Hello,

We run several hundred collaborative robots in our foundries' finishing cells. We need an electric grinding spindle module for them to carry, for dry grinding, deburring, light milling and drilling of castings. We would take about 300 a year. It's a middle-priced tool. We repair everything ourselves: our workshop has a press, an oven and a grinding machine, and disc changes must need only hand tools.

It should give 1,260 W, 0.8 Nm rated and 4 Nm in short peaks, and turn at up to 16,000 rpm. It must stand 305 N sideways on the tool and 150 N along it. Full power comes in passes, not without a pause. It takes our ER20 collets, tools up to 0.5 kg, and depressed-centre discs of 125 x 22.23 mm with hubs 1.5 to 3 mm thick, allowed 12,200 rpm. We hold discs at 10 to 30 degrees to the work.

The robot flange is ISO 9409-1-50-4-M6, 63 mm across, and stands 6.5 mm proud of a 75 mm wrist. It must stay below 50 °C. With its disc, the module may weigh 3.2 kg and fill 210 x 210 x 140 mm. The disc's centre must lie within 105 mm of the flange's. Without the robot, the same module must also fit our fixtures: four M5 screws on a 50 mm square, with two 6 mm pins 50 mm apart across and 26 mm along the spindle.

Our control boxes supply three phases from a 325 V link through a nine-pole M17 plug. They read a KTY84 winding sensor and need no position signal. Clean air comes at 0.3 to 1.5 bar in 4 mm tube; please use no more than 30 l/min. The dust is abrasive, so we ask for IP54. The cells are enclosed and guarded.

You machine and grind metal, so please plan no dies or moulds for this number.

Regards,
Finishing cells, maintenance and purchasing

**Design reasoning**

## What the numbers ask for

Rated torque at 15,000 rpm gives 0.8 x 1,571 rad/s = 1,257 W, the power asked for. At the disc's 62.5 mm radius, the 4 Nm peak is only 64 N. The 305 N side load therefore sizes the bearings. I place it in the disc's rim, 161 mm from the module's rear face.

## Where the spindle sits on the wrist

The motor, two bearing positions and a collet need about 150 mm of length, and the disc must stay within 105 mm of the flange's centre.

| Layout | Result |
|---|---|
| In line with the wrist | Disc more than 160 mm ahead: fails |
| Across the flange, on the body's side | With the flange under the housing's middle and the axis 42 mm out, the disc sweeps 20 mm back past the flange. Raised to 65 mm, its centre is about 109 mm away: too far |
| Beside the wrist, parallel to it | Disc 82 mm aside and 40.5 mm ahead, 91 mm away: chosen |

With 82 mm of offset, the 63.8 mm square body clears the 75 mm wrist by 82 - 37.5 - 31.9 = 12.6 mm. The price is a body that runs 122 mm back beside the wrist. How far back is your wrist no wider than 75 mm? Joints behind it could strike the body. Connector and air elbow sit on the far side and point rearward.

## One shaft from magnets to collet

| Drive | Result |
|---|---|
| Motor beside the spindle, with a belt | A second 64 mm body makes it about 215 mm wide: too wide |
| Small motor with a 3:1 gear | 48,000 rpm at the motor, and gears to repair |
| Motor on the spindle itself | No reducer, nothing to wear but bearings: chosen |

The bought stator is 53 x 45 mm. At about 0.236 Nm/A, its 3.37 A gives 0.8 Nm, and 17 A for two seconds gives 4 Nm.

Eight flat-bottomed magnets sit on an eight-sided core, whose flats set their pitch. A 0.254 mm stainless sleeve holds them. At 16,000 rpm each 8 g magnet pulls 0.008 x 0.0124 x 1,676² = 280 N. That puts about 35 MPa into the sleeve, its own weight included, without counting on the bond. The running gap is (29.5 - 28.575) / 2 = 0.46 mm.

The shaft's front end is the ER20 socket. At the thread relief, 22.5 mm outside and 15.6 mm inside, the side load and the 150 N push on the disc's rim together cause about 25 MPa. The disc arbor's 12 mm shank sees about 75 MPa at the collet.

## Bearings in an aluminium body

A single front bearing, held only by a 60 N spring at the rear, would shift through its play under the 150 N push. Two 61905 bearings at the nose are therefore preloaded back to back, and they locate the shaft. A 6001 at the rear slides under a wave spring, so the shaft can grow.

With the pair's centre at 101 mm and the rear bearing at 26 mm, the rear carries 305 x 60 / 75 = 245 N and the front pair 550 N. The 150 N push on the disc's rim adds 150 x 62.5 / 75 = 125 N to each.

The housing may reach 86 °C. Aluminium then outgrows steel by about 0.036 mm on 46 mm, so bearings set straight into it would come loose. Steel liners hold them. The front one is shrunk in 0.07 mm tight and keeps about half of that when hot.

Standard bearings vary in width by up to 0.12 mm. Both spacers are turned long and ground to each unit, the inner one shorter by the pair's measured end play under 30 N.

## Dust, and one spanner size

A contact seal would rub at 16,000 rpm. Instead, a labyrinth with 0.3 mm gaps blows outward. A 1.2 mm orifice limits the air to about 25 l/min at 1.5 bar. Through the 38 mm² ring gap that leaves at 11 m/s. The air crosses the motor first, then mostly bypasses the front bearings through four drilled passages.

The bracket buries the shaft, so the labyrinth ring reaches 6 mm past it and carries 36 mm flats. The disc flange has the same flats and is keyed to the arbor, so a disc change puts no torque through the collet. With a friction of 0.2 on the disc, 20 Nm at the nut clamps with roughly 4.9 kN, which grips the disc with 4.9 kN x 0.2 x 16 mm = 16 Nm.

## Heat on its way to the robot

The windings lose about 35 W at rated current. The plain body sheds only about 22 W at 86 °C (0.030 m² x 12 W/m²K x 61 K). Iron and bearings add losses, so pauses are likely; the control box cuts the duty by the winding's sensor.

A 3 mm phenolic plate parts bracket and flange. With stainless screws and dowel, not in the model yet, I estimate 0.5 W/K, or 18 W from 86 to 50 °C, the flange's rim not counted.

## Pieces, and how they are made

At 300 a year without dies or moulds, everything is cut from bar, sheet or tube.

| Piece | Material | Process and what it asks |
|---|---|---|
| Housing | 6061-T6 | Milled; stator and liner seats bored in one chucking |
| Rear cover | 6061-T6 | Milled in three set-ups |
| Bracket | 6061-T6 | Milled from both faces, flange recess bored; painted with the recess masked |
| Heat barrier | Phenolic laminate | Milled from sheet in one set-up |
| Front cap, bearing carrier | 6061-T6 | Turned, then milled |
| Bearing liner, front liner | 42CrMo4 | Turned, ground |
| Shaft | 16MnCr5 | Turned, keyways milled, case-hardened, ground; reliefs beside ground seats |
| Rotor core | 42CrMo4 | Turned, flats milled, bore ground |
| Rotor end rings | Stainless 303 | Turned, tapped |
| Magnet sleeve | Stainless 304 | Cut from drawn tube |
| Spacers | 100Cr6 | Turned long, hardened, ground to fit |
| Labyrinth ring | 42CrMo4 | Turned, milled, broached, ground |
| Lock nut, disc flange, disc nut | 42CrMo4 | Turned, then milled or drilled |
| Disc arbor | 42CrMo4 | Turned, flats milled; shank hardened and ground |

Stator, magnets, bearings, collet and nut, connector, elbow, seals, hot-surface sign and fasteners are bought.

## Leads inside the cover

Three phase leads and two sensor leads end in latching plugs. Their loops let the cover come 60 mm off before the plugs are pulled. One earth lead serves the cover and a second runs from there to the housing, each on bare metal.

## Building it, and taking it apart

1. Heat the housing to 130 °C; drop in front liner and stator.
2. Build the rotor with its bearings, cap, labyrinth ring and lock nut, and balance it with set screws in the end rings.
3. Slide it in from the front. The 28 mm rear bearing passes the 29.5 mm stator bore.
4. Fit carrier, plugs and cover, stick the hot-surface sign on the housing, then fit bracket, collet, arbor and disc.

For new bearings, the disc, bracket and four cap screws come off and the rotor leaves forwards. The cover and wiring stay closed.

## Check against the brief

| Target | Verdict |
|---|---|
| 1,260 W, 0.8 and 4 Nm | Met by the stator's rating at 15,000 rpm; at the disc's 12,200, 1,260 W takes 0.99 Nm, above rated, so only in passes; pauses to be tested |
| 16,000 rpm | To be tested: 33.5 mm mean diameter x 16,000 = 536,000 is hard on bearing grease, and the motor's own voltage, 0.236 / 3 x 1,676 x √6 = 323 V at its peak, nearly fills the 325 V link. Rated current adds about 8 V and overfills it: can your control boxes weaken the field, or must the winding have fewer turns? |
| 305 N sideways | Strength met at the disc: with a notch factor of 2.5, the shank's 75 MPa make 190, and tempered 42CrMo4 bears about 400 in rotating bending; longer tools and bearing life to be tested |
| 150 N along | Carried by the preloaded pair (one 61905 bears about 1 kN axially); movement to be tested |
| ER20, 0.5 kg tools | Collets: met. A 0.5 kg tool weighs only 5 N, but how it runs at full speed is to be tested |
| Disc, hubs 1.5 to 3 mm | Met, 1 to 4 mm; the control box must be capped at 12,200 rpm, as the supplied instructions say |
| 10 to 30 degrees | Missed toward the pad and up to about 40° round from it, further as the disc wears: straight toward it, the pad touches at about 20; met elsewhere. For 30°, disc face and pad must stand 57 x tan 30° = 33 mm apart, not 21.5. An arbor 20 mm longer, all that the 210 mm allow, would clear only until the disc is worn to about 95 mm; the supplied instructions therefore have the robot grind with the half of the rim away from the pad, where even a disc worn to 80 mm reaches further out than the 75 mm pad. Is that half enough for your castings? Until you answer, this stays open |
| 3.2 kg | Met, 2.8 kg |
| 210 x 210 x 140 mm | Met, about 182 x 190 x 125 |
| Disc within 105 mm | Met, 91 mm |
| Robot flange | Met; the recess shares the flange's 63 mm, so it is bored to H7, 0 to 0.03 mm larger, and kept free of paint |
| Flange below 50 °C | Doubtful: across about 0.02 mm of air, the flange's rim takes some 1.5 W/K, three times the plate's path. The recess must be cut back to a short centring land, then tested |
| Fixtures | Met on top and bottom, with the bracket off: M5 on a 50 mm square, 6 mm holes 50 by 26 mm apart |
| Control box, plug, sensor | Met; the 17 A peaks exceed the plug's steady 14 A, but only for two seconds, which warm a contact by about 10 K |
| 4 mm tube, 30 l/min | Tube met; about 25 l/min, to be tested |
| IP54 | To be tested, also at 0.3 bar, where only about 11 l/min blow outward |
| Own repairs | Discs: met. Bearings: partly; your equipment fits them and grinds the new spacers that each pair needs, but the rotor should then be rebalanced, which takes a balancing machine. Would you buy one, or have rotors balanced outside? Stator: open; it is shrunk and bonded in, so a way to get it out must be worked out |
| No dies or moulds | Met |
| Middle price | Not costed; fitted spacers and balancing take skilled time |

One more weak spot: at 86 °C the bare housing can burn a hand. Your guarded cells keep hands away while it runs; for disc changes and repairs, it carries a 30 mm hot-surface sign on the side away from the wrist, and the supplied instructions ask for heat-proof gloves or a wait until it has cooled.

design.py (build123d, millimetres) builds the pieces and their assembly, and ends with product, the parts list, where each made piece names the folder of its shop programs. Its other words: bodies: what moves as one, the first standing still; joins: how the copies of a body hold; joints: a tree, each at 0 in the pose drawn; flexible: thin and springy; cables: drawn only; order: each copy with the way it comes from, and how far; show: about six seconds of the product at work; stands: false if it is held, hung or bolted down; mounted: what a wall, door or bench holds; part_of: the larger machine; carries: the load of its use; yearly: how many are made in a year; spec: the ratings, loads, sizes and flows of such a product; drives: what moves each axis; tools: tool points with their payload; tolerances: datums, sizes and fits that matter, by piece. Part 1 of 2:

FILE: design.py
"""CV064-ER20 grinding spindle module with its offset bracket for a collaborative robot."""

from math import cos, radians, sin, tan

from build123d import *


# The spindle lies along Y. A name that ends in _Y is a station, measured from the cover's rear face.
REAR, FRONT = (0, -1, 0), (0, 1, 0)
LEFT, RIGHT = (-1, 0, 0), (1, 0, 0)
UP, DOWN = (0, 0, 1), (0, 0, -1)
EDGE = 0.3  # broken edges
LEAD = 0.5  # lead-in of seats and spigots
THREAD_LEAD = 0.7  # chamfer at the start of a thread, in pitches
PITCH = {2: 0.4, 2.5: 0.45, 3: 0.5, 4: 0.7, 5: 0.8, 10: 1, 24: 1}
CLEARANCE = {2: 2.2, 3: 3.4, 4: 4.5, 5: 5.5, 6: 6.6}
COUNTERBORE = {3: 6, 5: 9, 6: 11}
CAP_HEAD = {2: (3.8, 1.5), 3: (5.5, 2.5), 4: (7, 3), 5: (8.5, 4)}  # ISO 4762: head, key
REAM_STOCK, REAM_ROOM = 0.2, 1  # a dowel's drill is so much thinner and deeper
POINT_ANGLE, POINT_WEB = 118, 0.2  # of a twist drill

# Body
BODY, BODY_CHAMFER = 63.8, 1.5
HALF = BODY / 2
HOUSING_Y, HOUSING_L, BRACKET_L = 34, 82, 25
COVER_GAP = 0.1  # at the foot of the seam, so that the cover always bears on the bearing carrier
COVER_L = HOUSING_Y - COVER_GAP
BRACKET_Y = HOUSING_Y + HOUSING_L
NOSE_Y = 150
DISC_D = 125
AXIS_Z = DISC_D / 2

# Frameless motor 53 x 45, 12 slots and 8 poles
STATOR_D, STATOR_BORE, STACK_L = 53, 29.5, 45
STATOR_SHRINK = 0.08  # half of it is left with the housing at 86 C
STATOR_SEAT_D = STATOR_D - STATOR_SHRINK
STACK_Y = HOUSING_Y + 3
STACK_END_Y = STACK_Y + STACK_L
SLOTS, TOOTH_W, SLOT_MOUTH, SLOT_INNER_D, SLOT_OUTER_D = 12, 4.4, 2, 32, 46
COIL_INNER_R, COIL_OUTER_R, COIL_HEAD, COIL_GAP = 16.3, 21.8, 2.7, 0.8
POTTING_D, POTTING_BORE, POTTING_HEAD = 49, 31, 4.5
SENSOR_D, SENSOR_WALL = 1.4, 0.6  # the foot of its socket insulates the sensor from the coils

# Two shrouded sockets are potted into the stator; each takes a keyed, latching plug
MOTOR_PORT_ANGLE, MOTOR_POLES = 270, ("W", "V", "U")  # angles run from +X toward +Z
SENSOR_PORT_ANGLE, SENSOR_POLES = 30, ("T1", "T2")
PORT_R, PORT_T, PORT_PITCH, PORT_END_WALL = 21.1, 4.4, 3.8, 0.3
SHROUD_L, WELL_D, WELL_DEPTH, PORT_PIN_D, PORT_PIN_L = 9, 2.9, 6, 1.5, 8
SHROUD_FOOT = POTTING_HEAD - COIL_HEAD
PLUG_L, PLUG_PLAY, PLUG_CONTACT_D, PLUG_CONTACT_Z, PLUG_CONTACT_L = 5, 0.1, 2, 3.5, 8.5
LATCH_W, LATCH_T, LATCH_GAP, LATCH_BARB, LATCH_RAMP, LATCH_Z = 2, 0.7, 0.5, 0.45, 1.2, 6.5

# Rotor: flat-bottomed magnets on an eight-sided core, under a sleeve that slides on cold and is bonded
POLES, MAGNET_W, MAGNET_D = 8, 9, 27.9
SLEEVE_D, SLEEVE_WALL, SLEEVE_LAP = 28.575, 0.254, 1  # 1 1/8 x 0.010 inch tube
SLEEVE_BORE, SLEEVE_L = SLEEVE_D - 2 * SLEEVE_WALL, STACK_L + 2 * SLEEVE_LAP
CORE_FLATS, CORE_BORE, CORE_PRESS, END_RING_L = 22, 17, 0.04, 5
BOND_LINE = 0.05
BALANCE_HOLES, BALANCE_SCREW, BALANCE_SCREW_L, BALANCE_THREAD_L = 8, 2.5, 5, 7

# Bearings: a locating pair of 61905 at the nose, preloaded back to back, and a sliding 6001 behind
FRONT_BORE, FRONT_D, FRONT_W = 25, 42, 9
FRONT_INNER_LAND, FRONT_OUTER_LAND = 30, 37.5
REAR_BORE, REAR_D, REAR_W, REAR_INNER_LAND = 12, 28, 8, 17.1
REAR_OUTER_LAND, FRONT_BALLS, REAR_BALLS = 23, 14, 8
BALL_SHARE, RACE_EASE, SHIELD_T, SHIELD_GAP = 0.6, 0.1, 0.8, 0.05
JOURNAL_PRESS = 0.005  # k5
SLIP = 0.04  # play of spigots and spacers
NIP = 0.04  # the seat of the front pair is so much shallower than what the cap clamps in it
# The inner spacer is ground shorter than the outer by the pair's end play under 30 N, which is then its cold preload.
# That play is gauged with each bearing pressed on a mandrel of its journal's measured size, never on loose bearings
SPACER_L, SPACER_OFFSET = 4, 0.12
# A bearing is up to 0.12 narrower than its size (ISO 492). Both spacers are turned so much longer, and the outer one is
# ground to the measured seat, cap spigot and outer rings, so that the cap always has its nip
SPACER_FITTING = 0.35
BULKHEAD_Y, BULKHEAD_L, WINDING_ROOM_D = 87.5, 2.5, 52
BEARING_1_Y = BULKHEAD_Y + BULKHEAD_L
SPACER_Y = BEARING_1_Y + FRONT_W
BEARING_2_Y = SPACER_Y + SPACER_L
CAP_Y = BEARING_2_Y + FRONT_W
INNER_1_Y, INNER_2_Y = BEARING_1_Y + SPACER_OFFSET / 2, BEARING_2_Y - SPACER_OFFSET / 2
REAR_BEARING_Y = 22
SPRING_D, SPRING_BORE, SPRING_STRIP, SPRING_WAVES = 27.4, 23, 0.4, 3
SPRING_ROOM = 2  # squeezed to this from 2.8, it preloads the rear bearing with about 60 N
SPRING_SQUEEZE = 0.3  # only so much of that squeeze is drawn
CIRCLIP_GROOVE_D, CIRCLIP_GROOVE_W, CIRCLIP_T = 11.5, 1.1, 1  # DIN 471 12 x 1

# Steel liners of both bearing seats
LINER_D, LINER_L, LINER_PRESS = 32, 11, 0.07
FRONT_LINER_D, FRONT_LINER_L, FRONT_LINER_Y = 46, 25.9, BEARING_1_Y + NIP
LINER_PLAY = 0.03  # once fitted, the rear liner keeps half of it
FRONT_LINER_PLAY = 0.04  # the shrink takes this up, and leaves the outer rings unsqueezed
LINER_Y = REAR_BEARING_Y - SPRING_ROOM

# Rear bearing carrier; its closed hub keeps the leads off the shaft
CARRIER_Y, CARRIER_FLOOR = 16.5, 1.5
CARRIER_HUB_D, CARRIER_HOLE_D, CARRIER_D, CARRIER_ROOM_D = 36, 22, 56, 50
CARRIER_FLANGE_Y, CARRIER_WEB, CARRIER_SPIGOT_L = 29, 2.5, 2.5
CARRIER_SPIGOT_D = STATOR_SEAT_D  # the shrunk-in stator opens the seat's mouth by 0.04, which is the spigot's play
WINDOW_R, WINDOW_W, WINDOW_ARC = 21.4, 5.6, 40
WINDOW_ANGLES = (MOTOR_PORT_ANGLE, SENSOR_PORT_ANGLE, SENSOR_PORT_ANGLE + 120)
# One pin lies in the wall of the stator seat and keys both stator and carrier to the housing
CLOCK_PIN_D, CLOCK_PIN_L, CLOCK_PIN_R, CLOCK_PIN_SINK, CLOCK_ANGLE = 3, 8, 27, 0.3, 120
NOTCH_W, NOTCH_R = 3.2, 25.7

# Labyrinth ring: keyed to the shaft, it reaches out past the bracket and carries the flats that hold the spindle
SEAL_GAP = 0.3
RING_Y, RING_LIP_Y, RING_GROOVE_Y, RING_SEAT_Y, RING_END_Y = INNER_2_Y + FRONT_W, 118, 120, 122, 147
RING_BORE, RING_HUB_D, RING_LIP_BORE, RING_MOUTH_D, RING_D = FRONT_BORE + SLIP / 2, 32, 36.8, 33, 40
SPANNER_FLATS, RING_FLATS_L = 36, 6.5  # one thin 36 mm spanner fits this ring and the disc flange
KEY_W, KEY_L, KEY_SHAFT_DEPTH, KEY_HUB_DEPTH, KEY_Y = 3, 8, 1.8, 1.4, 116.3  # two keys, DIN 6885 A 3 x 3 x 8
KEY_PLAY = 0.2  # in the ring's keyways: its ground bore centres it, and the keys only back the lock nut's grip
KEYWAYS = (FRONT_BORE + 2 * KEY_HUB_DEPTH, KEY_W + KEY_PLAY)
# The lock nut clamps ring, inner rings and spacer against the shaft's collar: 25 Nm by a tubular key
LOCK_NUT_D, LOCK_NUT_L, LOCK_SLOTS, LOCK_SLOT_W, LOCK_SLOT_R, LOCK_SLOT_DEPTH = 32, 4.2, 6, 3.2, 14.8, 2

# Front cap
CAP_D, CAP_FLANGE_L, CAP_RELIEF = 60, 10, 0.7
CAP_END_Y = BRACKET_Y + CAP_FLANGE_L
CAP_BORE, CAP_FINGER_D, CAP_MOUTH_D = RING_HUB_D + 2 * SEAL_GAP, RING_LIP_BORE - 2 * SEAL_GAP, RING_D + 2 * SEAL_GAP
CAP_FINGER_Y = RING_GROOVE_Y - SEAL_GAP
CAP_SCREW, CAP_SCREW_L, CAP_SCREW_R, CAP_SCREW_SINK, CAP_THREAD_L = 3, 12, 26, 4.2, 7.5

# Sealing air
ORIFICE_D = 1.2  # behind the elbow, it meters 25 l/min from 1.5 bar
AIR_D, AIR_R, AIR_DEPTH, AIR_INLET_D, AIR_INLET_DEPTH = 3.2, 26, 30, 3, 6
AIR_ANGLES = (0, 90, 180, 270)  # four passages leave about 4 mbar across the seals of the front bearings
AIR_GROOVE_D, AIR_GROOVE_W, AIR_GROOVE_Y, AIR_BAY_D, AIR_BAY_R = 44, 3, 120, 20, 17.4

# O-rings
CORD, GLAND_W, GLAND_DEPTH = 1.5, 2, 1.15
CAP_GLAND_D = FRONT_D - 2 * GLAND_DEPTH
CAP_GLAND_Y = BRACKET_Y - GLAND_W - LEAD
AIR_SEAL_BORE, AIR_GLAND_D = 3, 6.1
CAP_SEAL_BORE, CONNECTOR_SEAL_BORE = 39.5, 17
COVER_SEAL_BORE, COVER_CORD, COVER_GLAND_W, COVER_GLAND_DEPTH = 66, 1.2, 1.6, 0.85
COVER_GLAND_SQUARE, COVER_GLAND_R = 59.6, 16

# Shaft with an ER20 socket to ISO 15488
ER_MOUTH, ER_ANGLE, ER_STAND_OUT = 20, 8, 11.5  # the nut has 4.6 of travel left, for the collet's whole range of 1
SOCKET_D, SOCKET_L, SOCKET_POINT = 14, 27, 2.55
SHAFT_Y, SHAFT_END_Y = 19, NOSE_Y - ER_STAND_OUT
NECK_D, COLLAR_D = 16, 28.5
NOSE_THREAD, NOSE_THREAD_L, NOSE_RELIEF_D, NOSE_RELIEF_W = 24, 15.5, 22.5, 2
RELIEF_W, RELIEF_DEPTH = 1.5, 0.25
COLLET_L, COLLET_D, COLLET_NECK_D, COLLET_NOSE_D, COLLET_SLITS = 31.5, 21, 17.5, 15.5, 6
COLLET_HEAD_L, COLLET_NECK_L, COLLET_NOSE_L, COLLET_BRIDGE, COLLET_SLIT_W = 5.1, 2.8, 4.8, 4, 0.4
NUT_D, NUT_L, NUT_THREAD_L, NUT_RING_BORE = 28, 19, 12.1, 20.3

# Disc, 125 x 22.23 with a depressed centre
DISC_Y, DISC_BORE, DISC_T = 155, 22.23, 2.5
DISC_HUB_D, DISC_DISH_D, DISC_DISH, DISC_RIM_RISE, DISC_BLEND_R = 54, 78, 4.5, 5, 15
DISC_FACE_Y = DISC_Y + DISC_RIM_RISE + DISC_T
# Its arbor, flange and nut, which clamp hubs 1 to 4 thick
SHANK_D, ARBOR_Y = 12, 117
TIP_Y = DISC_FACE_Y - 0.5  # nut and arbor lie sunk in the dish
COLLET_BORE = SHANK_D - 0.04  # the nut draws the jaws closer than the shank
ARBOR_COLLAR_D, ARBOR_COLLAR_Y, ARBOR_SEAT_Y, ARBOR_FLATS = 22, NOSE_Y + 0.5, NOSE_Y + 2.5, 17
ARBOR_THREAD, ARBOR_THREAD_L = 10, 8
FLANGE_D, FLANGE_Y, FLANGE_PILOT_D, FLANGE_PILOT_L, FLANGE_SLOT = 41, ARBOR_COLLAR_Y, 22.15, 1.8, 17.2
DISC_NUT_L, DISC_NUT_BEVEL, DISC_NUT_HUB_D, DISC_NUT_TRAVEL = 6, 1, 15, 1.7
DISC_NUT_Y = TIP_Y - DISC_NUT_L
# On a thin disc the nut's hub sinks into the flange, and the flange's pilot into the nut
FLANGE_RECESS_D, FLANGE_RECESS_Y = 16, DISC_NUT_Y - DISC_NUT_TRAVEL
PILOT_ROOM_D, PILOT_ROOM = 23, FLANGE_PILOT_L + DISC_NUT_TRAVEL - DISC_T
PIN_HOLE_D, PIN_HOLE_PITCH = 4.2, 30  # tightened to 20 Nm, the keyed flange grips the disc with 4 times the peak torque

# Housing: mounting holes on top and bottom, dowel holes on each side
MOUNT_SCREW, MOUNT_PITCH, MOUNT_THREAD_L = 5, 50, 8
DOWEL_D = {UP: 6, DOWN: 6, LEFT: 5, RIGHT: 5}
DOWEL_PITCH, DOWEL_DEPTH = 26, 7

# Rear cover
COVER_SCREW, COVER_SCREW_L, COVER_SCREW_INSET, COVER_THREAD_L = 4, 40, 4, 11.4
POCKET_R, POCKET_DEPTH = 4.25, 4.2
WIRING_ROOM_D, COVER_FLOOR, COVER_SHOULDER_Y = 50, 8, CARRIER_FLANGE_Y
PORT_Y, CONNECTOR_Z, ELBOW_Z = 16, -9.5, 14
WIRE_HOLE_D, PORT_DEPTH = 14, 17
ELBOW_THREAD, ELBOW_THREAD_L, ELBOW_STUD_L = 5, 6, 4
EARTH_SCREW, EARTH_SCREW_L, EARTH_THREAD_L, EARTH_HEIGHTS = 3, 5, 5, (-8, 4)
LUG_T, LUG_L, LUG_BARREL_D, LUG_HEIGHT = 0.8, 10, 3.2, 1.7
LUG_TONGUE_L, LUG_TONGUE_W, ANGLED_LUG_H = 7, 2.4, 8
WASHER_D, WASHER_BORE, WASHER_T = 7, 3.2, 0.5  # DIN 137
# The housing's own earth screw stands in a notch of the carrier and a bay of the cover
EARTH_ANGLE, EARTH_R, EARTH_NOTCH_W, EARTH_NOTCH_R, EARTH_BAY_D, EARTH_BAY_R = 315, 29.5, 8, 27, 22, 22.7
# Each lead lies in a loop, so that the cover comes 60 off the housing before the plugs are pulled
LOOP_R = {"U": 17.5, "V": 15.5, "W": 13.5, "PE": 19, "T1": 22.5, "T2": 24}
PHASE_LOOP_Y, FLOOR_LOOP_Y = 13.5, COVER_FLOOR + LUG_HEIGHT

# Angled M17 connector: Z out of the cover, X along the barrel
BASE_SQUARE, BASE_T, BASE_PITCH, SWIVEL_D, SWIVEL_L = 23.8, 2.7, 19.8, 21.5, 2
BASE_RIB_W, BASE_RIB = 7, 0.3
CONNECTOR_SCREW, CONNECTOR_SCREW_L, CONNECTOR_THREAD_L = 2, 6, 4.2
BARREL_D, BARREL_BORE, BARREL_HEIGHT, BARREL_FLATS = 17, 12, 10.5, 15.8
SHELL_TOP = BARREL_HEIGHT + BARREL_FLATS / 2
BARREL_L, LOCK_RING_D, LOCK_RING_L, MOUTH_D, MOUTH_BORE, CONNECTOR_L = 32.5, 16.8, 3.5, 14.6, 13.4, 43.5
CONNECTOR_DROOP = 3
CLOSING_SCREW_X, CLOSING_BOSS_D, FLUTE_R, FLUTE_L = 7.5, 6.6, 0.4, 29
CLOSING_SEAT_D, CLOSING_HEAD_D, CLOSING_HEAD_L, CLOSING_KEY = 5.2, 5, 1.5, 2
CLOSING_SCREW, CLOSING_SCREW_L, CLOSING_THREAD_L = 2.5, 6, 7
HEEL_L, HEEL_W, SEAM_W, SEAM_X, SEAM_Z = 9.5, 8, 0.25, 0.5, 13.5
LOCK_CAM_D, LOCK_CAM_W, LOCK_CAM_POINT, RIM_NOTCHES, RIM_NOTCH_W, RIM_NOTCH = 15.6, 3, 6, 3, 3, 0.5
SWIVEL_STEM_D, SWIVEL_BARB_D, SWIVEL_FOOT, SWIVEL_BARB_L = 13.6, 14.3, 0.6, 0.8
CRIMP_D, CRIMP_L = 1.8, 4
INSERT_X, INSERT_L, CONTACT_R, CONTACT_D, CONTACT_OUT = 20, 16, 4, 1, 4
CONTACT_ANGLES = {"U": 80, "V": 120, "W": 160, "PE": 200, "T1": 240, "T2": 280}
EMPTY_ANGLES = (-25, 25)
POWER_LEAD_D, SENSOR_LEAD_D, LEAD_BEND_R = 1.5, 1, 5

# Push-in elbow for 4 mm tube, in the same directions
ELBOW_SEAL_T, ELBOW_HEX, ELBOW_HEX_L = 0.5, 7, 4.5
ELBOW_HEIGHT, ELBOW_NECK_D, ELBOW_D, ELBOW_L = 10, 6, 8.2, 10.5
TUBE_D, ELBOW_BORE, ELBOW_SOCKET_L = 4, 2.5, 6.5
RELEASE_D, RELEASE_L, RELEASE_STROKE, RELEASE_STEM_D, RELEASE_STEM_L = 8.8, 2, 0.6, 5.4, 5
GRIP_RING_D, GRIP_RING_L, RELEASE_BARB_D = 7.8, 0.8, 6.4

# Bracket; its pad fits a robot flange to ISO 9409-1-50-4-M6
PAD_X, PAD_D, PAD_RECESS_D, PAD_RECESS = 82, 75, 63, 6
ROBOT_PCD, ROBOT_SCREW, ROBOT_DOWEL_D, ROBOT_DOWEL_DEPTH = 50, 6, 6, 8
ROBOT_SCREW_ANGLES, ROBOT_DOWEL_ANGLES = (45, 135, 225, 315), (90, 270)
BRACKET_CORNER_R, BRACKET_EDGE = 2, 0.4
BRACKET_BLEND_R = 5  # where arm and pad meet
ROBOT_SCREW_SINK = 7
BRACKET_SCREW, BRACKET_SCREW_L, BRACKET_SCREW_PITCH, BRACKET_SCREW_SINK, BRACKET_THREAD_L = 5, 12, 52, 21, 9.5
BRACKET_PIN_D, BRACKET_PIN_L, BRACKET_PIN_X, BRACKET_PIN_Z = 3, 10, 28.5, 17
CAP_RECESS_D, CAP_RECESS, NOSE_HOLE_D = CAP_D + 0.3, CAP_FLANGE_L + 0.3, RING_D + 2
# The recess's floor, with a groove round it, is a laminate plate that keeps the motor's heat from the robot's wrist
BARRIER_D, BARRIER_T, BARRIER_DOWEL_HOLE, PAD_GROOVE_DEPTH = 60, 3, 6.2, 1
BARRIER_SEAT_D = BARRIER_D + 2 * BOND_LINE

# Hot-surface sign on the housing's side away from the wrist, between the dowel holes: a yellow face on a black ground
SIGN_R, SIGN_BORDER, SIGN_CORNER_R, SIGN_T = 17.3, 1.8, 1, 0.2
SIGN_WAVE_W, SIGN_WAVE_PITCH, SIGN_BAR_L, SIGN_BAR_W = 1, 3, 12, 1.2


# ---------------------------------------------------------------- hole patterns, in each piece's coordinates

def polar(radius, angle, y=0):
    return (radius * cos(radians(angle)), y, radius * sin(radians(angle)))


def square(pitch, y):
    return [(i * pitch / 2, y, k * pitch / 2) for i, k in ((1, 1), (-1, 1), (-1, -1), (1, -1))]


def on_side(way, spots):
    """Points on a side of the housing, given across and along from its middle."""
    across = Vector(FRONT).cross(Vector(way))
    return [tuple(Vector(way) * HALF + across * u + Vector(0, HOUSING_L / 2 + v, 0)) for u, v in spots]


def mount_holes(way):
    return on_side(way, [(u, v) for u, _, v in square(MOUNT_PITCH, 0)])


def dowel_holes(way):
    return on_side(way, [(s * MOUNT_PITCH / 2, s * DOWEL_PITCH / 2) for s in (1, -1)])


def cover_screws(y):
    return square(BODY - 2 * COVER_SCREW_INSET, y)


def cap_screws(y):
    return [polar(CAP_SCREW_R, angle, y) for angle in range(45, 360, 90)]


def air_passages(y):
    return [polar(AIR_R, angle, y) for angle in AIR_ANGLES]


def bracket_screws(y):
    return square(BRACKET_SCREW_PITCH, y)


def bracket_pins(y):
    return [(s * BRACKET_PIN_X, y, s * BRACKET_PIN_Z) for s in (1, -1)]


def barrier_holes(angles, y):
    return [polar(ROBOT_PCD / 2, angle, y) for angle in angles]


def on_pad(angles, y):
    return [(PAD_X + x, y, z) for x, _, z in barrier_holes(angles, y)]


def robot_screws(y):
    return on_pad(ROBOT_SCREW_ANGLES, y)


def robot_dowels(y):
    return on_pad(ROBOT_DOWEL_ANGLES, y)


def radial(radius, angles, y):
    """Planes that look outward from the spindle, X along it."""
    return [Plane(origin=polar(radius, angle, y), x_dir=FRONT, z_dir=polar(1, angle)) for angle in angles]


def key_seats(y):
    return radial(FRONT_BORE / 2 - KEY_SHAFT_DEPTH, (0, 180), y)


def port_plane(angle):
    """On the stator's rear face: X along the row of pins, Y toward the spindle, Z rearward."""
    return Plane(origin=polar(PORT_R, angle, -POTTING_HEAD), x_dir=polar(1, angle + 90), z_dir=REAR)


def port_pins(poles, z=0):
    return [((k - (len(poles) - 1) / 2) * PORT_PITCH, 0, z) for k in range(len(poles))]


MOTOR_PORT, SENSOR_PORT = port_plane(MOTOR_PORT_ANGLE), port_plane(SENSOR_PORT_ANGLE)
BALANCE_MOUTHS = radial(SLEEVE_BORE / 2, range(0, 360, 360 // BALANCE_HOLES), END_RING_L / 2)
CLOCK_POINT, HOUSING_EARTH_POINT = polar(CLOCK_PIN_R, CLOCK_ANGLE), polar(EARTH_R, EARTH_ANGLE)
CONNECTOR_PORT = (-HALF, PORT_Y, CONNECTOR_Z)
CONNECTOR_SCREWS = [(-HALF, PORT_Y + u, CONNECTOR_Z + v) for u, _, v in square(BASE_PITCH, 0)]
CLOSING_SEAT = (-CLOSING_SCREW_X, 0, SHELL_TOP - CLOSING_HEAD_L)
ELBOW_PORT = (-HALF, PORT_Y, ELBOW_Z)
EARTH_POINTS = [(0, COVER_FLOOR, z) for z in EARTH_HEIGHTS]
CAP_AIR_INLETS = air_passages(BRACKET_Y - CAP_Y)
PIN_HOLES = [(s * PIN_HOLE_PITCH / 2, DISC_NUT_L, 0) for s in (1, -1)]


# ---------------------------------------------------------------- turned sections

class Turned:
    """A half section. Outside and bore run from rear to front as (diameter, station) or (diameter, station, chamfer).
    The piece's origin is the middle of its rear face."""

    def __init__(self, outside, bore=None):
        self.start, self.end = outside[0][1], outside[-1][1]
        loop = outside + (bore or [(0, self.start), (0, self.end)])[::-1]
        corners = [self.corner(loop[k - 1], point, loop[(k + 1) % len(loop)]) for k, point in enumerate(loop)]
        self.outside = sum(corners[:len(outside)], [])
        self.bore = sum(corners[len(outside):], [])[::-1]

    @staticmethod
    def corner(before, point, after):
        if len(point) == 2:
            return [point]
        here = Vector(point[0] / 2, point[1])
        ends = [here + (Vector(p[0] / 2, p[1]) - here).normalized() * point[2] for p in (before, after)]
        return [(2 * p.X, p.Y) for p in ends]

    def sketch(self):
        return half_section([(d, y - self.start) for d, y in self.outside + self.bore[::-1]])


def bush(outside, bore, length, edge=EDGE):
    return Turned([(outside, 0, edge), (outside, length, edge)], [(bore, 0, edge), (bore, length, edge)])


REAR_JOURNAL_D, FRONT_JOURNAL_D = REAR_BORE + JOURNAL_PRESS, FRONT_BORE + JOURNAL_PRESS
ROTOR_SEAT_D = CORE_BORE + CORE_PRESS
NECK_Y = REAR_BEARING_Y + REAR_W
ROTOR_Y, COLLAR_Y = STACK_Y - END_RING_L, STACK_END_Y + END_RING_L
JOURNAL_END_Y = SHAFT_END_Y - NOSE_THREAD_L - NOSE_RELIEF_W
TAPER_Y = SHAFT_END_Y - (ER_MOUTH - SOCKET_D) / 2 / tan(radians(ER_ANGLE))
SHAFT = Turned(
    [(REAR_JOURNAL_D, SHAFT_Y, LEAD), (REAR_JOURNAL_D, NECK_Y), (NECK_D, NECK_Y, EDGE), (NECK_D, ROTOR_Y - 3 * LEAD),
     (ROTOR_SEAT_D, ROTOR_Y - LEAD), (ROTOR_SEAT_D, COLLAR_Y), (COLLAR_D, COLLAR_Y, EDGE), (COLLAR_D, INNER_1_Y, EDGE),
     (FRONT_JOURNAL_D, INNER_1_Y), (FRONT_JOURNAL_D, JOURNAL_END_Y - LEAD), (NOSE_THREAD, JOURNAL_END_Y),
     (NOSE_THREAD, SHAFT_END_Y, THREAD_LEAD * PITCH[NOSE_THREAD])],
    [(0, SHAFT_Y), (0, SHAFT_END_Y - SOCKET_L - SOCKET_POINT),
     (SOCKET_D, SHAFT_END_Y - SOCKET_L), (SOCKET_D, TAPER_Y), (ER_MOUTH, SHAFT_END_Y)])
# Grooves: diameter that they are cut into, root diameter, rear flank, width
CIRCLIP_GROOVE = (REAR_JOURNAL_D, CIRCLIP_GROOVE_D, REAR_BEARING_Y - CIRCLIP_GROOVE_W, CIRCLIP_GROOVE_W)
REAR_RELIEF = (REAR_JOURNAL_D, REAR_BORE - 2 * RELIEF_DEPTH, NECK_Y - RELIEF_W, RELIEF_W)
ROTOR_RELIEF = (ROTOR_SEAT_D, CORE_BORE - 2 * RELIEF_DEPTH, COLLAR_Y - RELIEF_W, RELIEF_W)
FRONT_RELIEF = (FRONT_JOURNAL_D, FRONT_BORE - 2 * RELIEF_DEPTH, INNER_1_Y, RELIEF_W)
THREAD_RELIEF = (NOSE_THREAD, NOSE_RELIEF_D, JOURNAL_END_Y, NOSE_RELIEF_W)
CAP_GLAND = (FRONT_D, CAP_GLAND_D, CAP_GLAND_Y, GLAND_W)
AIR_GROOVE = (CAP_MOUTH_D, AIR_GROOVE_D, AIR_GROOVE_Y, AIR_GROOVE_W)

CARRIER_WEB_Y, CARRIER_END_Y = CARRIER_FLANGE_Y + CARRIER_WEB, HOUSING_Y + CARRIER_SPIGOT_L
CARRIER = Turned(
    [(CARRIER_HUB_D, CARRIER_Y, LEAD), (CARRIER_HUB_D, CARRIER_FLANGE_Y), (CARRIER_D - SLIP, CARRIER_FLANGE_Y, LEAD),
     (CARRIER_D - SLIP, HOUSING_Y), (CARRIER_SPIGOT_D, HOUSING_Y), (CARRIER_SPIGOT_D, CARRIER_END_Y, EDGE)],
    [(0, CARRIER_Y), (0, CARRIER_Y + CARRIER_FLOOR), (CARRIER_HOLE_D, CARRIER_Y + CARRIER_FLOOR),
     (CARRIER_HOLE_D, LINER_Y), (LINER_D, LINER_Y), (LINER_D, CARRIER_WEB_Y, LEAD),
     (CARRIER_ROOM_D, CARRIER_WEB_Y), (CARRIER_ROOM_D, CARRIER_END_Y, EDGE)])
CAP = Turned(
    [(FRONT_D - SLIP, CAP_Y, EDGE), (FRONT_D - SLIP, BRACKET_Y), (CAP_D, BRACKET_Y, EDGE), (CAP_D, CAP_END_Y, EDGE)],
    [(FRONT_OUTER_LAND, CAP_Y, EDGE), (FRONT_OUTER_LAND, CAP_Y + CAP_RELIEF), (CAP_BORE, CAP_Y + CAP_RELIEF, EDGE),
     (CAP_BORE, CAP_FINGER_Y, EDGE), (CAP_MOUTH_D, CAP_FINGER_Y), (CAP_MOUTH_D, CAP_END_Y, EDGE)])
RING = Turned(
    [(RING_HUB_D, RING_Y, (RING_HUB_D - FRONT_INNER_LAND) / 2), (RING_HUB_D, RING_LIP_Y), (RING_D, RING_LIP_Y, EDGE),
     (RING_D, RING_END_Y, EDGE)],
    [(RING_BORE, RING_Y, EDGE), (RING_BORE, RING_SEAT_Y, EDGE), (RING_MOUTH_D, RING_SEAT_Y), (RING_MOUTH_D, RING_END_Y, EDGE)])
ARBOR = Turned(
    [(SHANK_D, ARBOR_Y, LEAD), (SHANK_D, ARBOR_COLLAR_Y), (ARBOR_COLLAR_D, ARBOR_COLLAR_Y, EDGE),
     (ARBOR_COLLAR_D, ARBOR_SEAT_Y, EDGE), (ARBOR_THREAD, ARBOR_SEAT_Y), (ARBOR_THREAD, TIP_Y, THREAD_LEAD * PITCH[ARBOR_THREAD])])
FLANGE_BORE = ARBOR_THREAD + SLIP
FLANGE = Turned(
    [(FLANGE_D, FLANGE_Y, LEAD), (FLANGE_D, DISC_Y, EDGE), (FLANGE_PILOT_D, DISC_Y), (FLANGE_PILOT_D, DISC_Y + FLANGE_PILOT_L, EDGE)],
    [(FLANGE_BORE + 2 * EDGE, FLANGE_Y), (FLANGE_BORE + 2 * EDGE, ARBOR_SEAT_Y), (FLANGE_BORE, ARBOR_SEAT_Y + EDGE),
     (FLANGE_BORE, FLANGE_RECESS_Y, EDGE), (FLANGE_RECESS_D, FLANGE_RECESS_Y), (FLANGE_RECESS_D, DISC_Y + FLANGE_PILOT_L, EDGE)])
DISC_NUT = Turned(
    [(DISC_NUT_HUB_D, DISC_NUT_Y, EDGE), (DISC_NUT_HUB_D, DISC_Y + DISC_T), (FLANGE_D, DISC_Y + DISC_T, EDGE),
     (FLANGE_D, DISC_NUT_Y + DISC_NUT_L, DISC_NUT_BEVEL)],
    [(ARBOR_THREAD, DISC_NUT_Y, EDGE), (ARBOR_THREAD, DISC_NUT_Y + DISC_NUT_L, EDGE)])
LINER = bush(LINER_D + LINER_PRESS, REAR_D + LINER_PLAY, LINER_L)
FRONT_LINER = bush(FRONT_LINER_D + LINER_PRESS, FRONT_D + FRONT_LINER_PLAY, FRONT_LINER_L, LEAD)
LOCK_NUT = bush(LOCK_NUT_D, NOSE_THREAD, LOCK_NUT_L)
END_RING = bush(SLEEVE_BORE - 2 * BOND_LINE, ROTOR_SEAT_D + SLIP, END_RING_L)
INNER_SPACER = bush(FRONT_INNER_LAND, FRONT_BORE + SLIP, SPACER_L - SPACER_OFFSET)
OUTER_SPACER = bush(FRONT_D - SLIP, FRONT_OUTER_LAND, SPACER_L)


# ---------------------------------------------------------------- shared sketches and features

def across(y):
    """The plane square to the spindle at y, seen from the rear."""
    return Plane.XZ.offset(-y)


def facing(way, points):
    return [Plane(origin=point, z_dir=way).location for point in points]


def half_section(points, plane=Plane.XY):
    with BuildSketch(plane) as section:
        with BuildLine():
            Polyline([(d / 2, y) for d, y in points], close=True)
        make_face()
    return section.sketch


def groove_section(groove, start):
    top, root, y, width = groove
    return half_section([(root, y - start), (top, y - start), (top, y - start + width), (root, y - start + width)])


def body_section():
    with BuildSketch(across(0)) as section:
        Rectangle(BODY, BODY)
        chamfer(section.vertices(), BODY_CHAMFER)
    return section.sketch


def bracket_outline():
    with BuildSketch(across(0)) as outline:
        with Locations((-HALF, 0)):
            Rectangle(HALF + PAD_X, BODY, align=(Align.MIN, Align.CENTER))
        with Locations((PAD_X, 0)):
            Circle(PAD_D / 2)
        fillet(outline.vertices().group_by(Axis.X)[1], BRACKET_BLEND_R)
        fillet(outline.vertices().group_by(Axis.X)[0], BRACKET_CORNER_R)
    return outline.sketch


def cover_gland(y, side=0):
    """The face inside the middle of the cover's O-ring groove, or inside its outer (side 1) or inner (-1) flank."""
    size = COVER_GLAND_SQUARE + side * COVER_GLAND_W
    with BuildSketch(across(y)) as gland:
        RectangleRounded(size, size, COVER_GLAND_R + side * COVER_GLAND_W / 2)
    return gland.sketch


def flats(width, y):
    """What is milled away above and below a pair of flats."""
    with BuildSketch(across(y)) as waste:
        with GridLocations(0, 2 * width, 1, 2):
            Rectangle(width, width)
    return waste.sketch


def end_edges(builder):
    ends = builder.faces().sort_by(Axis.Y)
    return ends[0].edges() + ends[-1].edges()


def seat(d, depth, lead=EDGE):
    Hole(d / 2, depth)
    Cone(d / 2, d / 2 + lead, lead, align=(Align.CENTER, Align.CENTER, Align.MAX), mode=Mode.SUBTRACT)


def tap_drill_depth(size, thread_length):
    return thread_length + 2 * PITCH[size]


def tapped_hole(size, thread_length):
    seat(size, thread_length)
    Hole((size - PITCH[size]) / 2, tap_drill_depth(size, thread_length))


def drilled_hole(d, depth):
    Hole(d / 2, depth)
    with Locations((0, 0, -depth)):
        Cone(POINT_WEB / 2, d / 2, (d - POINT_WEB) / 2 / tan(radians(POINT_ANGLE / 2)),
             align=(Align.CENTER, Align.CENTER, Align.MAX), mode=Mode.SUBTRACT)


def reamed_hole(d, depth):
    seat(d, depth)
    Hole((d - REAM_STOCK) / 2, depth + REAM_ROOM)


# ---------------------------------------------------------------- made pieces

def make_housing():
    with BuildPart() as housing:
        extrude(body_section(), HOUSING_L, dir=FRONT)
        chamfer(end_edges(housing), EDGE)
        with Locations(facing(REAR, [(0, 0, 0)])):  # stator seat and winding room
            seat(STATOR_SEAT_D, STACK_END_Y - HOUSING_Y, LEAD)
            Hole(WINDING_ROOM_D / 2, BULKHEAD_Y - HOUSING_Y)
        with Locations(facing(FRONT, [(0, HOUSING_L, 0)])):  # liner seat and bearing shoulder
            seat(FRONT_LINER_D, BRACKET_Y - FRONT_LINER_Y)
            Hole(FRONT_OUTER_LAND / 2)
        with Locations(facing(FRONT, air_passages(HOUSING_L))):  # sealing air bypasses the bearings
            drilled_hole(AIR_D, AIR_DEPTH)
        with Locations(facing(REAR, [CLOCK_POINT])):
            reamed_hole(CLOCK_PIN_D, CLOCK_PIN_SINK + CLOCK_PIN_L)
        with Locations(facing(REAR, [HOUSING_EARTH_POINT])):
            tapped_hole(EARTH_SCREW, EARTH_THREAD_L)
        with Locations(facing(REAR, cover_screws(0))):
            tapped_hole(COVER_SCREW, COVER_THREAD_L)
        with Locations(facing(FRONT, cap_screws(HOUSING_L))):
            tapped_hole(CAP_SCREW, CAP_THREAD_L)
        with Locations(facing(FRONT, bracket_screws(HOUSING_L))):
            tapped_hole(BRACKET_SCREW, BRACKET_THREAD_L)
        with Locations(facing(FRONT, bracket_pins(HOUSING_L))):
            reamed_hole(BRACKET_PIN_D, BRACKET_PIN_L / 2)
        for way in (UP, DOWN):
            with Locations(facing(way, mount_holes(way))):
                tapped_hole(MOUNT_SCREW, MOUNT_THREAD_L)
        for way, d in DOWEL_D.items():
            with Locations(facing(way, dowel_holes(way))):
                reamed_hole(d, DOWEL_DEPTH)
    return housing.part


def make_rear_cover():
    with BuildPart() as cover:
        extrude(body_section(), COVER_L, dir=FRONT)
        chamfer(end_edges(cover), EDGE)
        with BuildSketch(across(0)):  # open corner pockets for the screw heads
            with GridLocations(BODY, BODY, 2, 2):
                RectangleRounded(2 * (COVER_SCREW_INSET + POCKET_R), 2 * (COVER_SCREW_INSET + POCKET_R), POCKET_R)
        extrude(amount=-POCKET_DEPTH, mode=Mode.SUBTRACT)
        with Locations(facing(FRONT, cover_screws(COVER_L))):
            Hole(CLEARANCE[COVER_SCREW] / 2)
        extrude(cover_gland(COVER_L, 1) - cover_gland(COVER_L, -1), COVER_GLAND_DEPTH, dir=REAR, mode=Mode.SUBTRACT)
        with Locations(facing(FRONT, [(0, COVER_L, 0)])):  # pilot on the carrier and wiring room
            seat(CARRIER_D, COVER_L - COVER_SHOULDER_Y)
            Hole(WIRING_ROOM_D / 2, COVER_L - COVER_FLOOR)
        with Locations(facing(FRONT, [polar(EARTH_BAY_R, EARTH_ANGLE, COVER_L)])):
            Hole(EARTH_BAY_D / 2, COVER_L - COVER_FLOOR)
        with Locations(facing(FRONT, EARTH_POINTS)):
            tapped_hole(EARTH_SCREW, EARTH_THREAD_L)
        with Locations(facing(LEFT, [CONNECTOR_PORT])):
            seat(WIRE_HOLE_D, PORT_DEPTH)
        with Locations(facing(LEFT, CONNECTOR_SCREWS)):
            tapped_hole(CONNECTOR_SCREW, CONNECTOR_THREAD_L)
        with Locations(facing(LEFT, [ELBOW_PORT])):
            tapped_hole(ELBOW_THREAD, ELBOW_THREAD_L)
            Hole(ORIFICE_D / 2, PORT_DEPTH)
    return cover.part


def make_bracket():
    with BuildPart() as bracket:
        extrude(bracket_outline(), BRACKET_L, dir=FRONT)
        chamfer(end_edges(bracket), BRACKET_EDGE)
        with Locations(facing(REAR, [(PAD_X, 0, 0)])):
            seat(PAD_RECESS_D, PAD_RECESS + PAD_GROOVE_DEPTH, BRACKET_EDGE)
            Hole(BARRIER_SEAT_D / 2, PAD_RECESS + BARRIER_T)
        with Locations(facing(REAR, robot_dowels(PAD_RECESS + BARRIER_T))):
            reamed_hole(ROBOT_DOWEL_D, ROBOT_DOWEL_DEPTH)
        with Locations(facing(FRONT, robot_screws(BRACKET_L))):
            CounterBoreHole(CLEARANCE[ROBOT_SCREW] / 2, COUNTERBORE[ROBOT_SCREW] / 2, ROBOT_SCREW_SINK)
        with Locations(facing(REAR, [(0, 0, 0)])):
            seat(CAP_RECESS_D, CAP_RECESS)
        with Locations(facing(FRONT, [(0, BRACKET_L, 0)])):
            seat(NOSE_HOLE_D, BRACKET_L, BRACKET_EDGE)
        with Locations(facing(FRONT, bracket_screws(BRACKET_L))):
            CounterBoreHole(CLEARANCE[BRACKET_SCREW] / 2, COUNTERBORE[BRACKET_SCREW] / 2, BRACKET_SCREW_SINK)
        with Locations(facing(REAR, bracket_pins(0))):
            reamed_hole(BRACKET_PIN_D + SLIP / 2, BRACKET_PIN_L / 2 + LEAD)
    return bracket.part


def make_heat_barrier():
    with BuildPart() as barrier:
        with BuildSketch(across(0)):
            Circle(BARRIER_D / 2)
        extrude(amount=-BARRIER_T)
        chamfer(barrier.faces().sort_by(Axis.Y)[-1].edges(), EDGE)
        with Locations(facing(REAR, barrier_holes(ROBOT_SCREW_ANGLES, 0))):
            Hole(CLEARANCE[ROBOT_SCREW] / 2)
        with Locations(facing(REAR, barrier_holes(ROBOT_DOWEL_ANGLES, 0))):
            Hole(BARRIER_DOWEL_HOLE / 2)
    return barrier.part


def make_front_cap():
    with BuildPart() as cap:
        revolve(CAP.sketch(), Axis.Y)
        lip_room = (CAP_MOUTH_D, CAP_FINGER_D, RING_LIP_Y - SEAL_GAP, RING_GROOVE_Y - RING_LIP_Y)
        for groove in (CAP_GLAND, AIR_GROOVE, lip_room):
            revolve(groove_section(groove, CAP_Y), Axis.Y, mode=Mode.SUBTRACT)
        with BuildSketch(across(AIR_GROOVE_Y - CAP_Y)):  # bays from the air inlets to the ring groove
            with PolarLocations(AIR_BAY_R, len(AIR_ANGLES)):
                Circle(AIR_BAY_D / 2)
        extrude(amount=-AIR_GROOVE_W, mode=Mode.SUBTRACT)
        with Locations(facing(FRONT, cap_screws(CAP_END_Y - CAP_Y))):
            CounterBoreHole(CLEARANCE[CAP_SCREW] / 2, COUNTERBORE[CAP_SCREW] / 2, CAP_SCREW_SINK)
        with Locations(facing(REAR, CAP_AIR_INLETS)):
            CounterBoreHole(AIR_INLET_D / 2, AIR_GLAND_D / 2, GLAND_DEPTH, AIR_INLET_DEPTH)
    return cap.part


def make_bearing_carrier():
    with BuildPart() as carrier:
        revolve(CARRIER.sketch(), Axis.Y)
        with BuildSketch(across(CARRIER_FLANGE_Y - CARRIER_Y)):  # windows for the sockets and the air
            for angle in WINDOW_ANGLES:
                with BuildLine(mode=Mode.PRIVATE):
                    middle = CenterArc((0, 0), WINDOW_R, angle - WINDOW_ARC / 2, WINDOW_ARC)
                SlotArc(middle, WINDOW_W)
        extrude(amount=-CARRIER_WEB, mode=Mode.SUBTRACT)
        with BuildSketch(across(CARRIER_END_Y - CARRIER_Y)):  # notch round the housing's earth screw
            with PolarLocations(EARTH_NOTCH_R + EARTH_NOTCH_W / 2, 1, EARTH_ANGLE):
                SlotCenterToCenter(EARTH_NOTCH_W, EARTH_NOTCH_W)
        extrude(amount=CARRIER_END_Y - CARRIER_FLANGE_Y, mode=Mode.SUBTRACT)
        with BuildSketch(across(CARRIER_END_Y - CARRIER_Y)):  # notch for the clocking pin, and its lead-in
            with PolarLocations(NOTCH_R, 1, CLOCK_ANGLE):
                Rectangle(NOTCH_W, NOTCH_W)
        extrude(amount=CARRIER_SPIGOT_L, mode=Mode.SUBTRACT)
        with Locations(facing(FRONT, [polar(NOTCH_R, CLOCK_ANGLE, CARRIER_END_Y - CARRIER_Y)])):
            Cone(0, NOTCH_W / 2 + LEAD, NOTCH_W / 2 + LEAD, align=(Align.CENTER, Align.CENTER, Align.MAX), mode=Mode.SUBTRACT)
    return carrier.part


def make_shaft():
    with BuildPart() as shaft:
        revolve(SHAFT.sketch(), Axis.Y)
        for groove in (CIRCLIP_GROOVE, REAR_RELIEF, ROTOR_RELIEF, FRONT_RELIEF, THREAD_RELIEF):
            revolve(groove_section(groove, SHAFT_Y), Axis.Y, mode=Mode.SUBTRACT)
        with BuildSketch(*key_seats(KEY_Y - SHAFT_Y)):
            SlotOverall(KEY_L, KEY_W)
        extrude(amount=KEY_W, mode=Mode.SUBTRACT)
    return shaft.part


def make_labyrinth_ring():
    with BuildPart() as ring:
        revolve(RING.sketch(), Axis.Y)
        finger_room = (RING_LIP_BORE, RING_HUB_D, RING_LIP_Y, RING_GROOVE_Y - RING_LIP_Y)
        revolve(groove_section(finger_room, RING_Y), Axis.Y, mode=Mode.SUBTRACT)
        with BuildSketch(across(0)):  # both keyways
            Rectangle(*KEYWAYS)
        extrude(amount=RING_Y - RING_SEAT_Y, mode=Mode.SUBTRACT)
        extrude(flats(SPANNER_FLATS, RING_END_Y - RING_Y), RING_FLATS_L, dir=REAR, mode=Mode.SUBTRACT)
    return ring.part


def make_bearing_lock_nut():
    with BuildPart() as nut:
        revolve(LOCK_NUT.sketch(), Axis.Y)
        with BuildSketch(across(LOCK_NUT_L)):  # slots for the key's pins
            with PolarLocations(LOCK_SLOT_R + LOCK_SLOT_W / 2, LOCK_SLOTS):
                SlotCenterToCenter(LOCK_SLOT_W, LOCK_SLOT_W)
        extrude(amount=LOCK_SLOT_DEPTH, mode=Mode.SUBTRACT)
    return nut.part


def revolved(section):
    with BuildPart() as piece:
        revolve(section.sketch(), Axis.Y)
    return piece.part


def make_bearing_liner():
    return revolved(LINER)


def make_front_liner():
    return revolved(FRONT_LINER)


def core_section():
    with BuildSketch(across(0)) as section:
        RegularPolygon(CORE_FLATS / 2, POLES, major_radius=False, rotation=180 / POLES)
    return section.sketch


def make_rotor_core():
    with BuildPart() as core:
        extrude(core_section(), STACK_L, dir=FRONT)
        with Locations(facing(REAR, [(0, 0, 0)]) + facing(FRONT, [(0, STACK_L, 0)])):
            seat(CORE_BORE, STACK_L)
    return core.part


def make_rotor_end_ring():
    with BuildPart() as ring:
        revolve(END_RING.sketch(), Axis.Y)
        with Locations(BALANCE_MOUTHS):
            Hole(BALANCE_SCREW / 2, BALANCE_THREAD_L)
    return ring.part


def make_inner_spacer():
    return revolved(INNER_SPACER)


def make_outer_spacer():
    return revolved(OUTER_SPACER)


def make_magnet_sleeve():
    with BuildPart() as sleeve:
        with BuildSketch(across(0)):
            Circle(SLEEVE_D / 2)
            Circle(SLEEVE_BORE / 2, mode=Mode.SUBTRACT)
        extrude(amount=-SLEEVE_L)
    return sleeve.part


def make_disc_arbor():
    with BuildPart() as arbor:
        revolve(ARBOR.sketch(), Axis.Y)
        extrude(flats(ARBOR_FLATS, ARBOR_SEAT_Y - ARBOR_Y), ARBOR_SEAT_Y - ARBOR_COLLAR_Y, dir=REAR, mode=Mode.SUBTRACT)
    return arbor.part


def make_disc_flange():
    with BuildPart() as flange:
        revolve(FLANGE.sketch(), Axis.Y)
        with BuildSketch(across(0)):  # slot over the arbor's flats
            Rectangle(2 * FLANGE_D, FLANGE_SLOT)
        extrude(amount=FLANGE_Y - ARBOR_SEAT_Y, mode=Mode.SUBTRACT)
        extrude(flats(SPANNER_FLATS, 0), DISC_Y - FLANGE_Y, dir=FRONT, mode=Mode.SUBTRACT)  # held here for a disc change
    return flange.part


def make_disc_nut():
    with BuildPart() as nut:
        revolve(DISC_NUT.sketch(), Axis.Y)
        pilot_room = (PILOT_ROOM_D, DISC_NUT_HUB_D, DISC_Y + DISC_T, PILOT_ROOM)
        revolve(groove_section(pilot_room, DISC_NUT_Y), Axis.Y, mode=Mode.SUBTRACT)
        with Locations(facing(FRONT, PIN_HOLES)):  # for a pin spanner
            Hole(PIN_HOLE_D / 2)
    return nut.part

# ---------------------------------------------------------------- bought: motor

def make_stator_stack():
    # The bonded laminations are drawn as one solid
    with BuildSketch() as slots:
        Circle(SLOT_OUTER_D / 2)
        Circle(SLOT_INNER_D / 2, mode=Mode.SUBTRACT)
        with PolarLocations(SLOT_INNER_D / 2, SLOTS):
            Rectangle(SLOT_OUTER_D / 2, TOOTH_W, mode=Mode.SUBTRACT)
        with PolarLocations(SLOT_INNER_D / 2, SLOTS, 180 / SLOTS):
            Rectangle(2 * SLOT_MOUTH, SLOT_MOUTH)
    with BuildPart() as stack:
        with BuildSketch(across(0)):
            Circle(STATOR_D / 2)
            Circle(STATOR_BORE / 2, mode=Mode.SUBTRACT)
            add(slots.sketch, mode=Mode.SUBTRACT)
            with PolarLocations(CLOCK_PIN_R, 1, CLOCK_ANGLE):  # keyway for the clocking pin, behind a tooth
                Rectangle(NOTCH_W, NOTCH_W, mode=Mode.SUBTRACT)
        extrude(amount=-STACK_L)
    return stack.part


def make_stator_winding():
    with BuildPart() as coil:
        for radius in (COIL_INNER_R, COIL_OUTER_R):
            with BuildSketch(Plane.YZ.offset(radius)):
                RectangleRounded(STACK_L + 2 * COIL_HEAD, 2 * radius * tan(radians(180 / SLOTS)) - COIL_GAP, COIL_HEAD)
        loft()
        Box(STATOR_D, STACK_L, TOOTH_W, mode=Mode.SUBTRACT)
    with BuildPart() as winding:
        for tooth in range(SLOTS):
            with Locations(Location((0, STACK_L / 2, 0), (0, tooth * 360 / SLOTS, 0))):
                add(coil.part)
        with BuildSketch(MOTOR_PORT.offset(-SHROUD_FOOT - 0.5)):  # the ring of phase links and its three tails
            with Locations((0, PORT_R)):
                Circle(COIL_INNER_R + 2.5)
                Circle(COIL_INNER_R + 0.7, mode=Mode.SUBTRACT)
            with Locations(port_pins(MOTOR_POLES)):
                Rectangle(PORT_PIN_D + 0.2, PORT_PITCH, align=(Align.CENTER, Align.MIN))
        extrude(amount=1.7)
        with BuildSketch(MOTOR_PORT.offset(-SHROUD_FOOT)):  # pins of the motor socket
            with Locations(port_pins(MOTOR_POLES)):
                Circle(PORT_PIN_D / 2)
        extrude(amount=SHROUD_FOOT + PORT_PIN_L)
    return winding.part


def make_temperature_sensor():
    with BuildPart() as sensor:
        with BuildSketch(SENSOR_PORT.offset(SENSOR_WALL - SHROUD_FOOT)):  # pins of the sensor socket
            with Locations(port_pins(SENSOR_POLES)):
                Circle(PORT_PIN_D / 2)
        extrude(amount=SHROUD_FOOT - SENSOR_WALL + PORT_PIN_L)
        with Locations(SENSOR_PORT.offset(SENSOR_WALL - SHROUD_FOOT + PORT_PIN_D / 2)):
            Cylinder(SENSOR_D / 2, PORT_PITCH, rotation=(0, 90, 0))
    return sensor.part


def port_width(poles):
    return len(poles) * PORT_PITCH + 2 * PORT_END_WALL


def port_wells(poles, d):
    """Each pin has a well of its own; the first is square, and keys the plug."""
    first, *others = port_pins(poles)
    with BuildSketch(Plane.XY.offset(SHROUD_L)) as wells:
        with Locations(first):
            Rectangle(d, d)
        with Locations(others):
            Circle(d / 2)
    return wells.sketch


def make_socket(port, poles, conductor):
    end = port_width(poles) / 2
    with BuildPart() as shroud:
        with BuildSketch(Plane.XY.offset(-SHROUD_FOOT)):
            RectangleRounded(2 * end, PORT_T, 1)
        extrude(amount=SHROUD_FOOT + SHROUD_L)
        extrude(port_wells(poles, WELL_D), WELL_DEPTH, dir=DOWN, mode=Mode.SUBTRACT)
        with BuildSketch(Plane.XZ):  # barb for the plug's latch
            Polygon((end, LATCH_Z), (end + LATCH_BARB, LATCH_Z), (end, LATCH_Z + LATCH_RAMP), align=None)
        extrude(amount=LATCH_W / 2, both=True)
    with BuildPart() as socket:
        with Locations(port):
            add(shroud.part)
        add(conductor, mode=Mode.SUBTRACT)
    return socket.part


def make_motor_socket():
    return make_socket(MOTOR_PORT, MOTOR_POLES, make_stator_winding())


def make_sensor_socket():
    return make_socket(SENSOR_PORT, SENSOR_POLES, make_temperature_sensor())


def make_plug(poles):
    end, top = port_width(poles) / 2, SHROUD_L + PLUG_L
    arm, tip = end + LATCH_GAP, LATCH_Z - LATCH_RAMP
    with BuildPart() as plug:
        with BuildSketch(Plane.XY.offset(SHROUD_L)):
            RectangleRounded(2 * end, PORT_T, 1)
        extrude(amount=PLUG_L)
        extrude(port_wells(poles, WELL_D - PLUG_PLAY), WELL_DEPTH - PLUG_PLAY, dir=DOWN)
        chamfer(plug.edges().group_by(Axis.Z)[0], EDGE)
        with BuildSketch(Plane.XZ):  # latch
            Polygon((end, top), (end, top - 1), (arm, top - 1), (arm, LATCH_Z), (arm - LATCH_BARB, LATCH_Z), (arm, tip),
                    (arm + LATCH_T, tip), (arm + LATCH_T, top), align=None)
        extrude(amount=LATCH_W / 2, both=True)
        with Locations(port_pins(poles, PLUG_CONTACT_Z)):
            Hole((PORT_PIN_D + PLUG_PLAY) / 2)
            Cylinder(PLUG_CONTACT_D / 2, PLUG_CONTACT_L, align=(Align.CENTER, Align.CENTER, Align.MIN), mode=Mode.SUBTRACT)
    return plug.part


def make_plug_contact():
    bore = PORT_PIN_L - PLUG_CONTACT_Z + LEAD
    with BuildPart() as contact:
        revolve(half_section([(PORT_PIN_D, 0), (PLUG_CONTACT_D, 0), (PLUG_CONTACT_D, PLUG_CONTACT_L), (0, PLUG_CONTACT_L),
                              (0, bore), (PORT_PIN_D, bore)], Plane.XZ), Axis.Z)
    return contact.part


def make_stator_potting():
    with BuildPart() as potting:
        with BuildSketch(across(-POTTING_HEAD)):
            Circle(POTTING_D / 2)
            Circle(POTTING_BORE / 2, mode=Mode.SUBTRACT)
        extrude(amount=-(STACK_L + 2 * POTTING_HEAD))
        for potted in (make_stator_stack(), make_stator_winding(), make_temperature_sensor(), make_motor_socket(), make_sensor_socket()):
            add(potted, mode=Mode.SUBTRACT)
    return potting.part


def make_magnet():
    with BuildPart() as magnet:
        with BuildSketch(across(0)):
            Circle(MAGNET_D / 2)
            with Locations((CORE_FLATS / 2 + BOND_LINE, 0)):
                Rectangle(MAGNET_W, MAGNET_W, align=(Align.MIN, Align.CENTER), mode=Mode.INTERSECT)
        extrude(amount=-STACK_L)
    return magnet.part


# ---------------------------------------------------------------- bought: tool

def make_collet():
    def cone(y):
        return ER_MOUTH + 2 * (NOSE_Y - COLLET_L + y - SHAFT_END_Y) * tan(radians(ER_ANGLE))

    neck, head, nose = (COLLET_L - length for length in (COLLET_HEAD_L + COLLET_NECK_L, COLLET_HEAD_L, COLLET_NOSE_L))
    with BuildPart() as collet:
        revolve(half_section([(COLLET_BORE, 0), (cone(0), 0), (cone(neck), neck), (COLLET_NECK_D, neck), (COLLET_NECK_D, head),
                              (COLLET_D, head), (COLLET_D, nose), (COLLET_NOSE_D, COLLET_L), (COLLET_BORE, COLLET_L)]), Axis.Y)
        for start, turn in ((COLLET_BRIDGE, 0), (-COLLET_BRIDGE, 180 / COLLET_SLITS)):  # slit from each end in turn
            with BuildSketch(across(start)):
                with PolarLocations(COLLET_D / 2, COLLET_SLITS, turn):
                    Rectangle(SHANK_D, COLLET_SLIT_W)
            extrude(amount=-COLLET_L, mode=Mode.SUBTRACT)
    return collet.part


def make_collet_nut():
    # Its eccentric extractor ring is drawn concentric
    head, nose = NUT_L - COLLET_HEAD_L - EDGE, NUT_L - COLLET_NOSE_L
    section = Turned([(NUT_D, 0, LEAD), (NUT_D, NUT_L, 1)],
                     [(NOSE_THREAD, 0, EDGE), (NOSE_THREAD, NUT_THREAD_L), (NUT_RING_BORE, NUT_THREAD_L, EDGE), (NUT_RING_BORE, head),
                      (COLLET_D + 1, head), (COLLET_D + 1, nose), (COLLET_D, nose), (COLLET_NOSE_D, NUT_L)])
    with BuildPart() as nut:
        revolve(section.sketch(), Axis.Y)
        with BuildSketch(across(NUT_L)):  # spanner slots
            with PolarLocations(NUT_D / 2, 6):
                Rectangle(5, 3.5)
        extrude(amount=4, mode=Mode.SUBTRACT)
    return nut.part
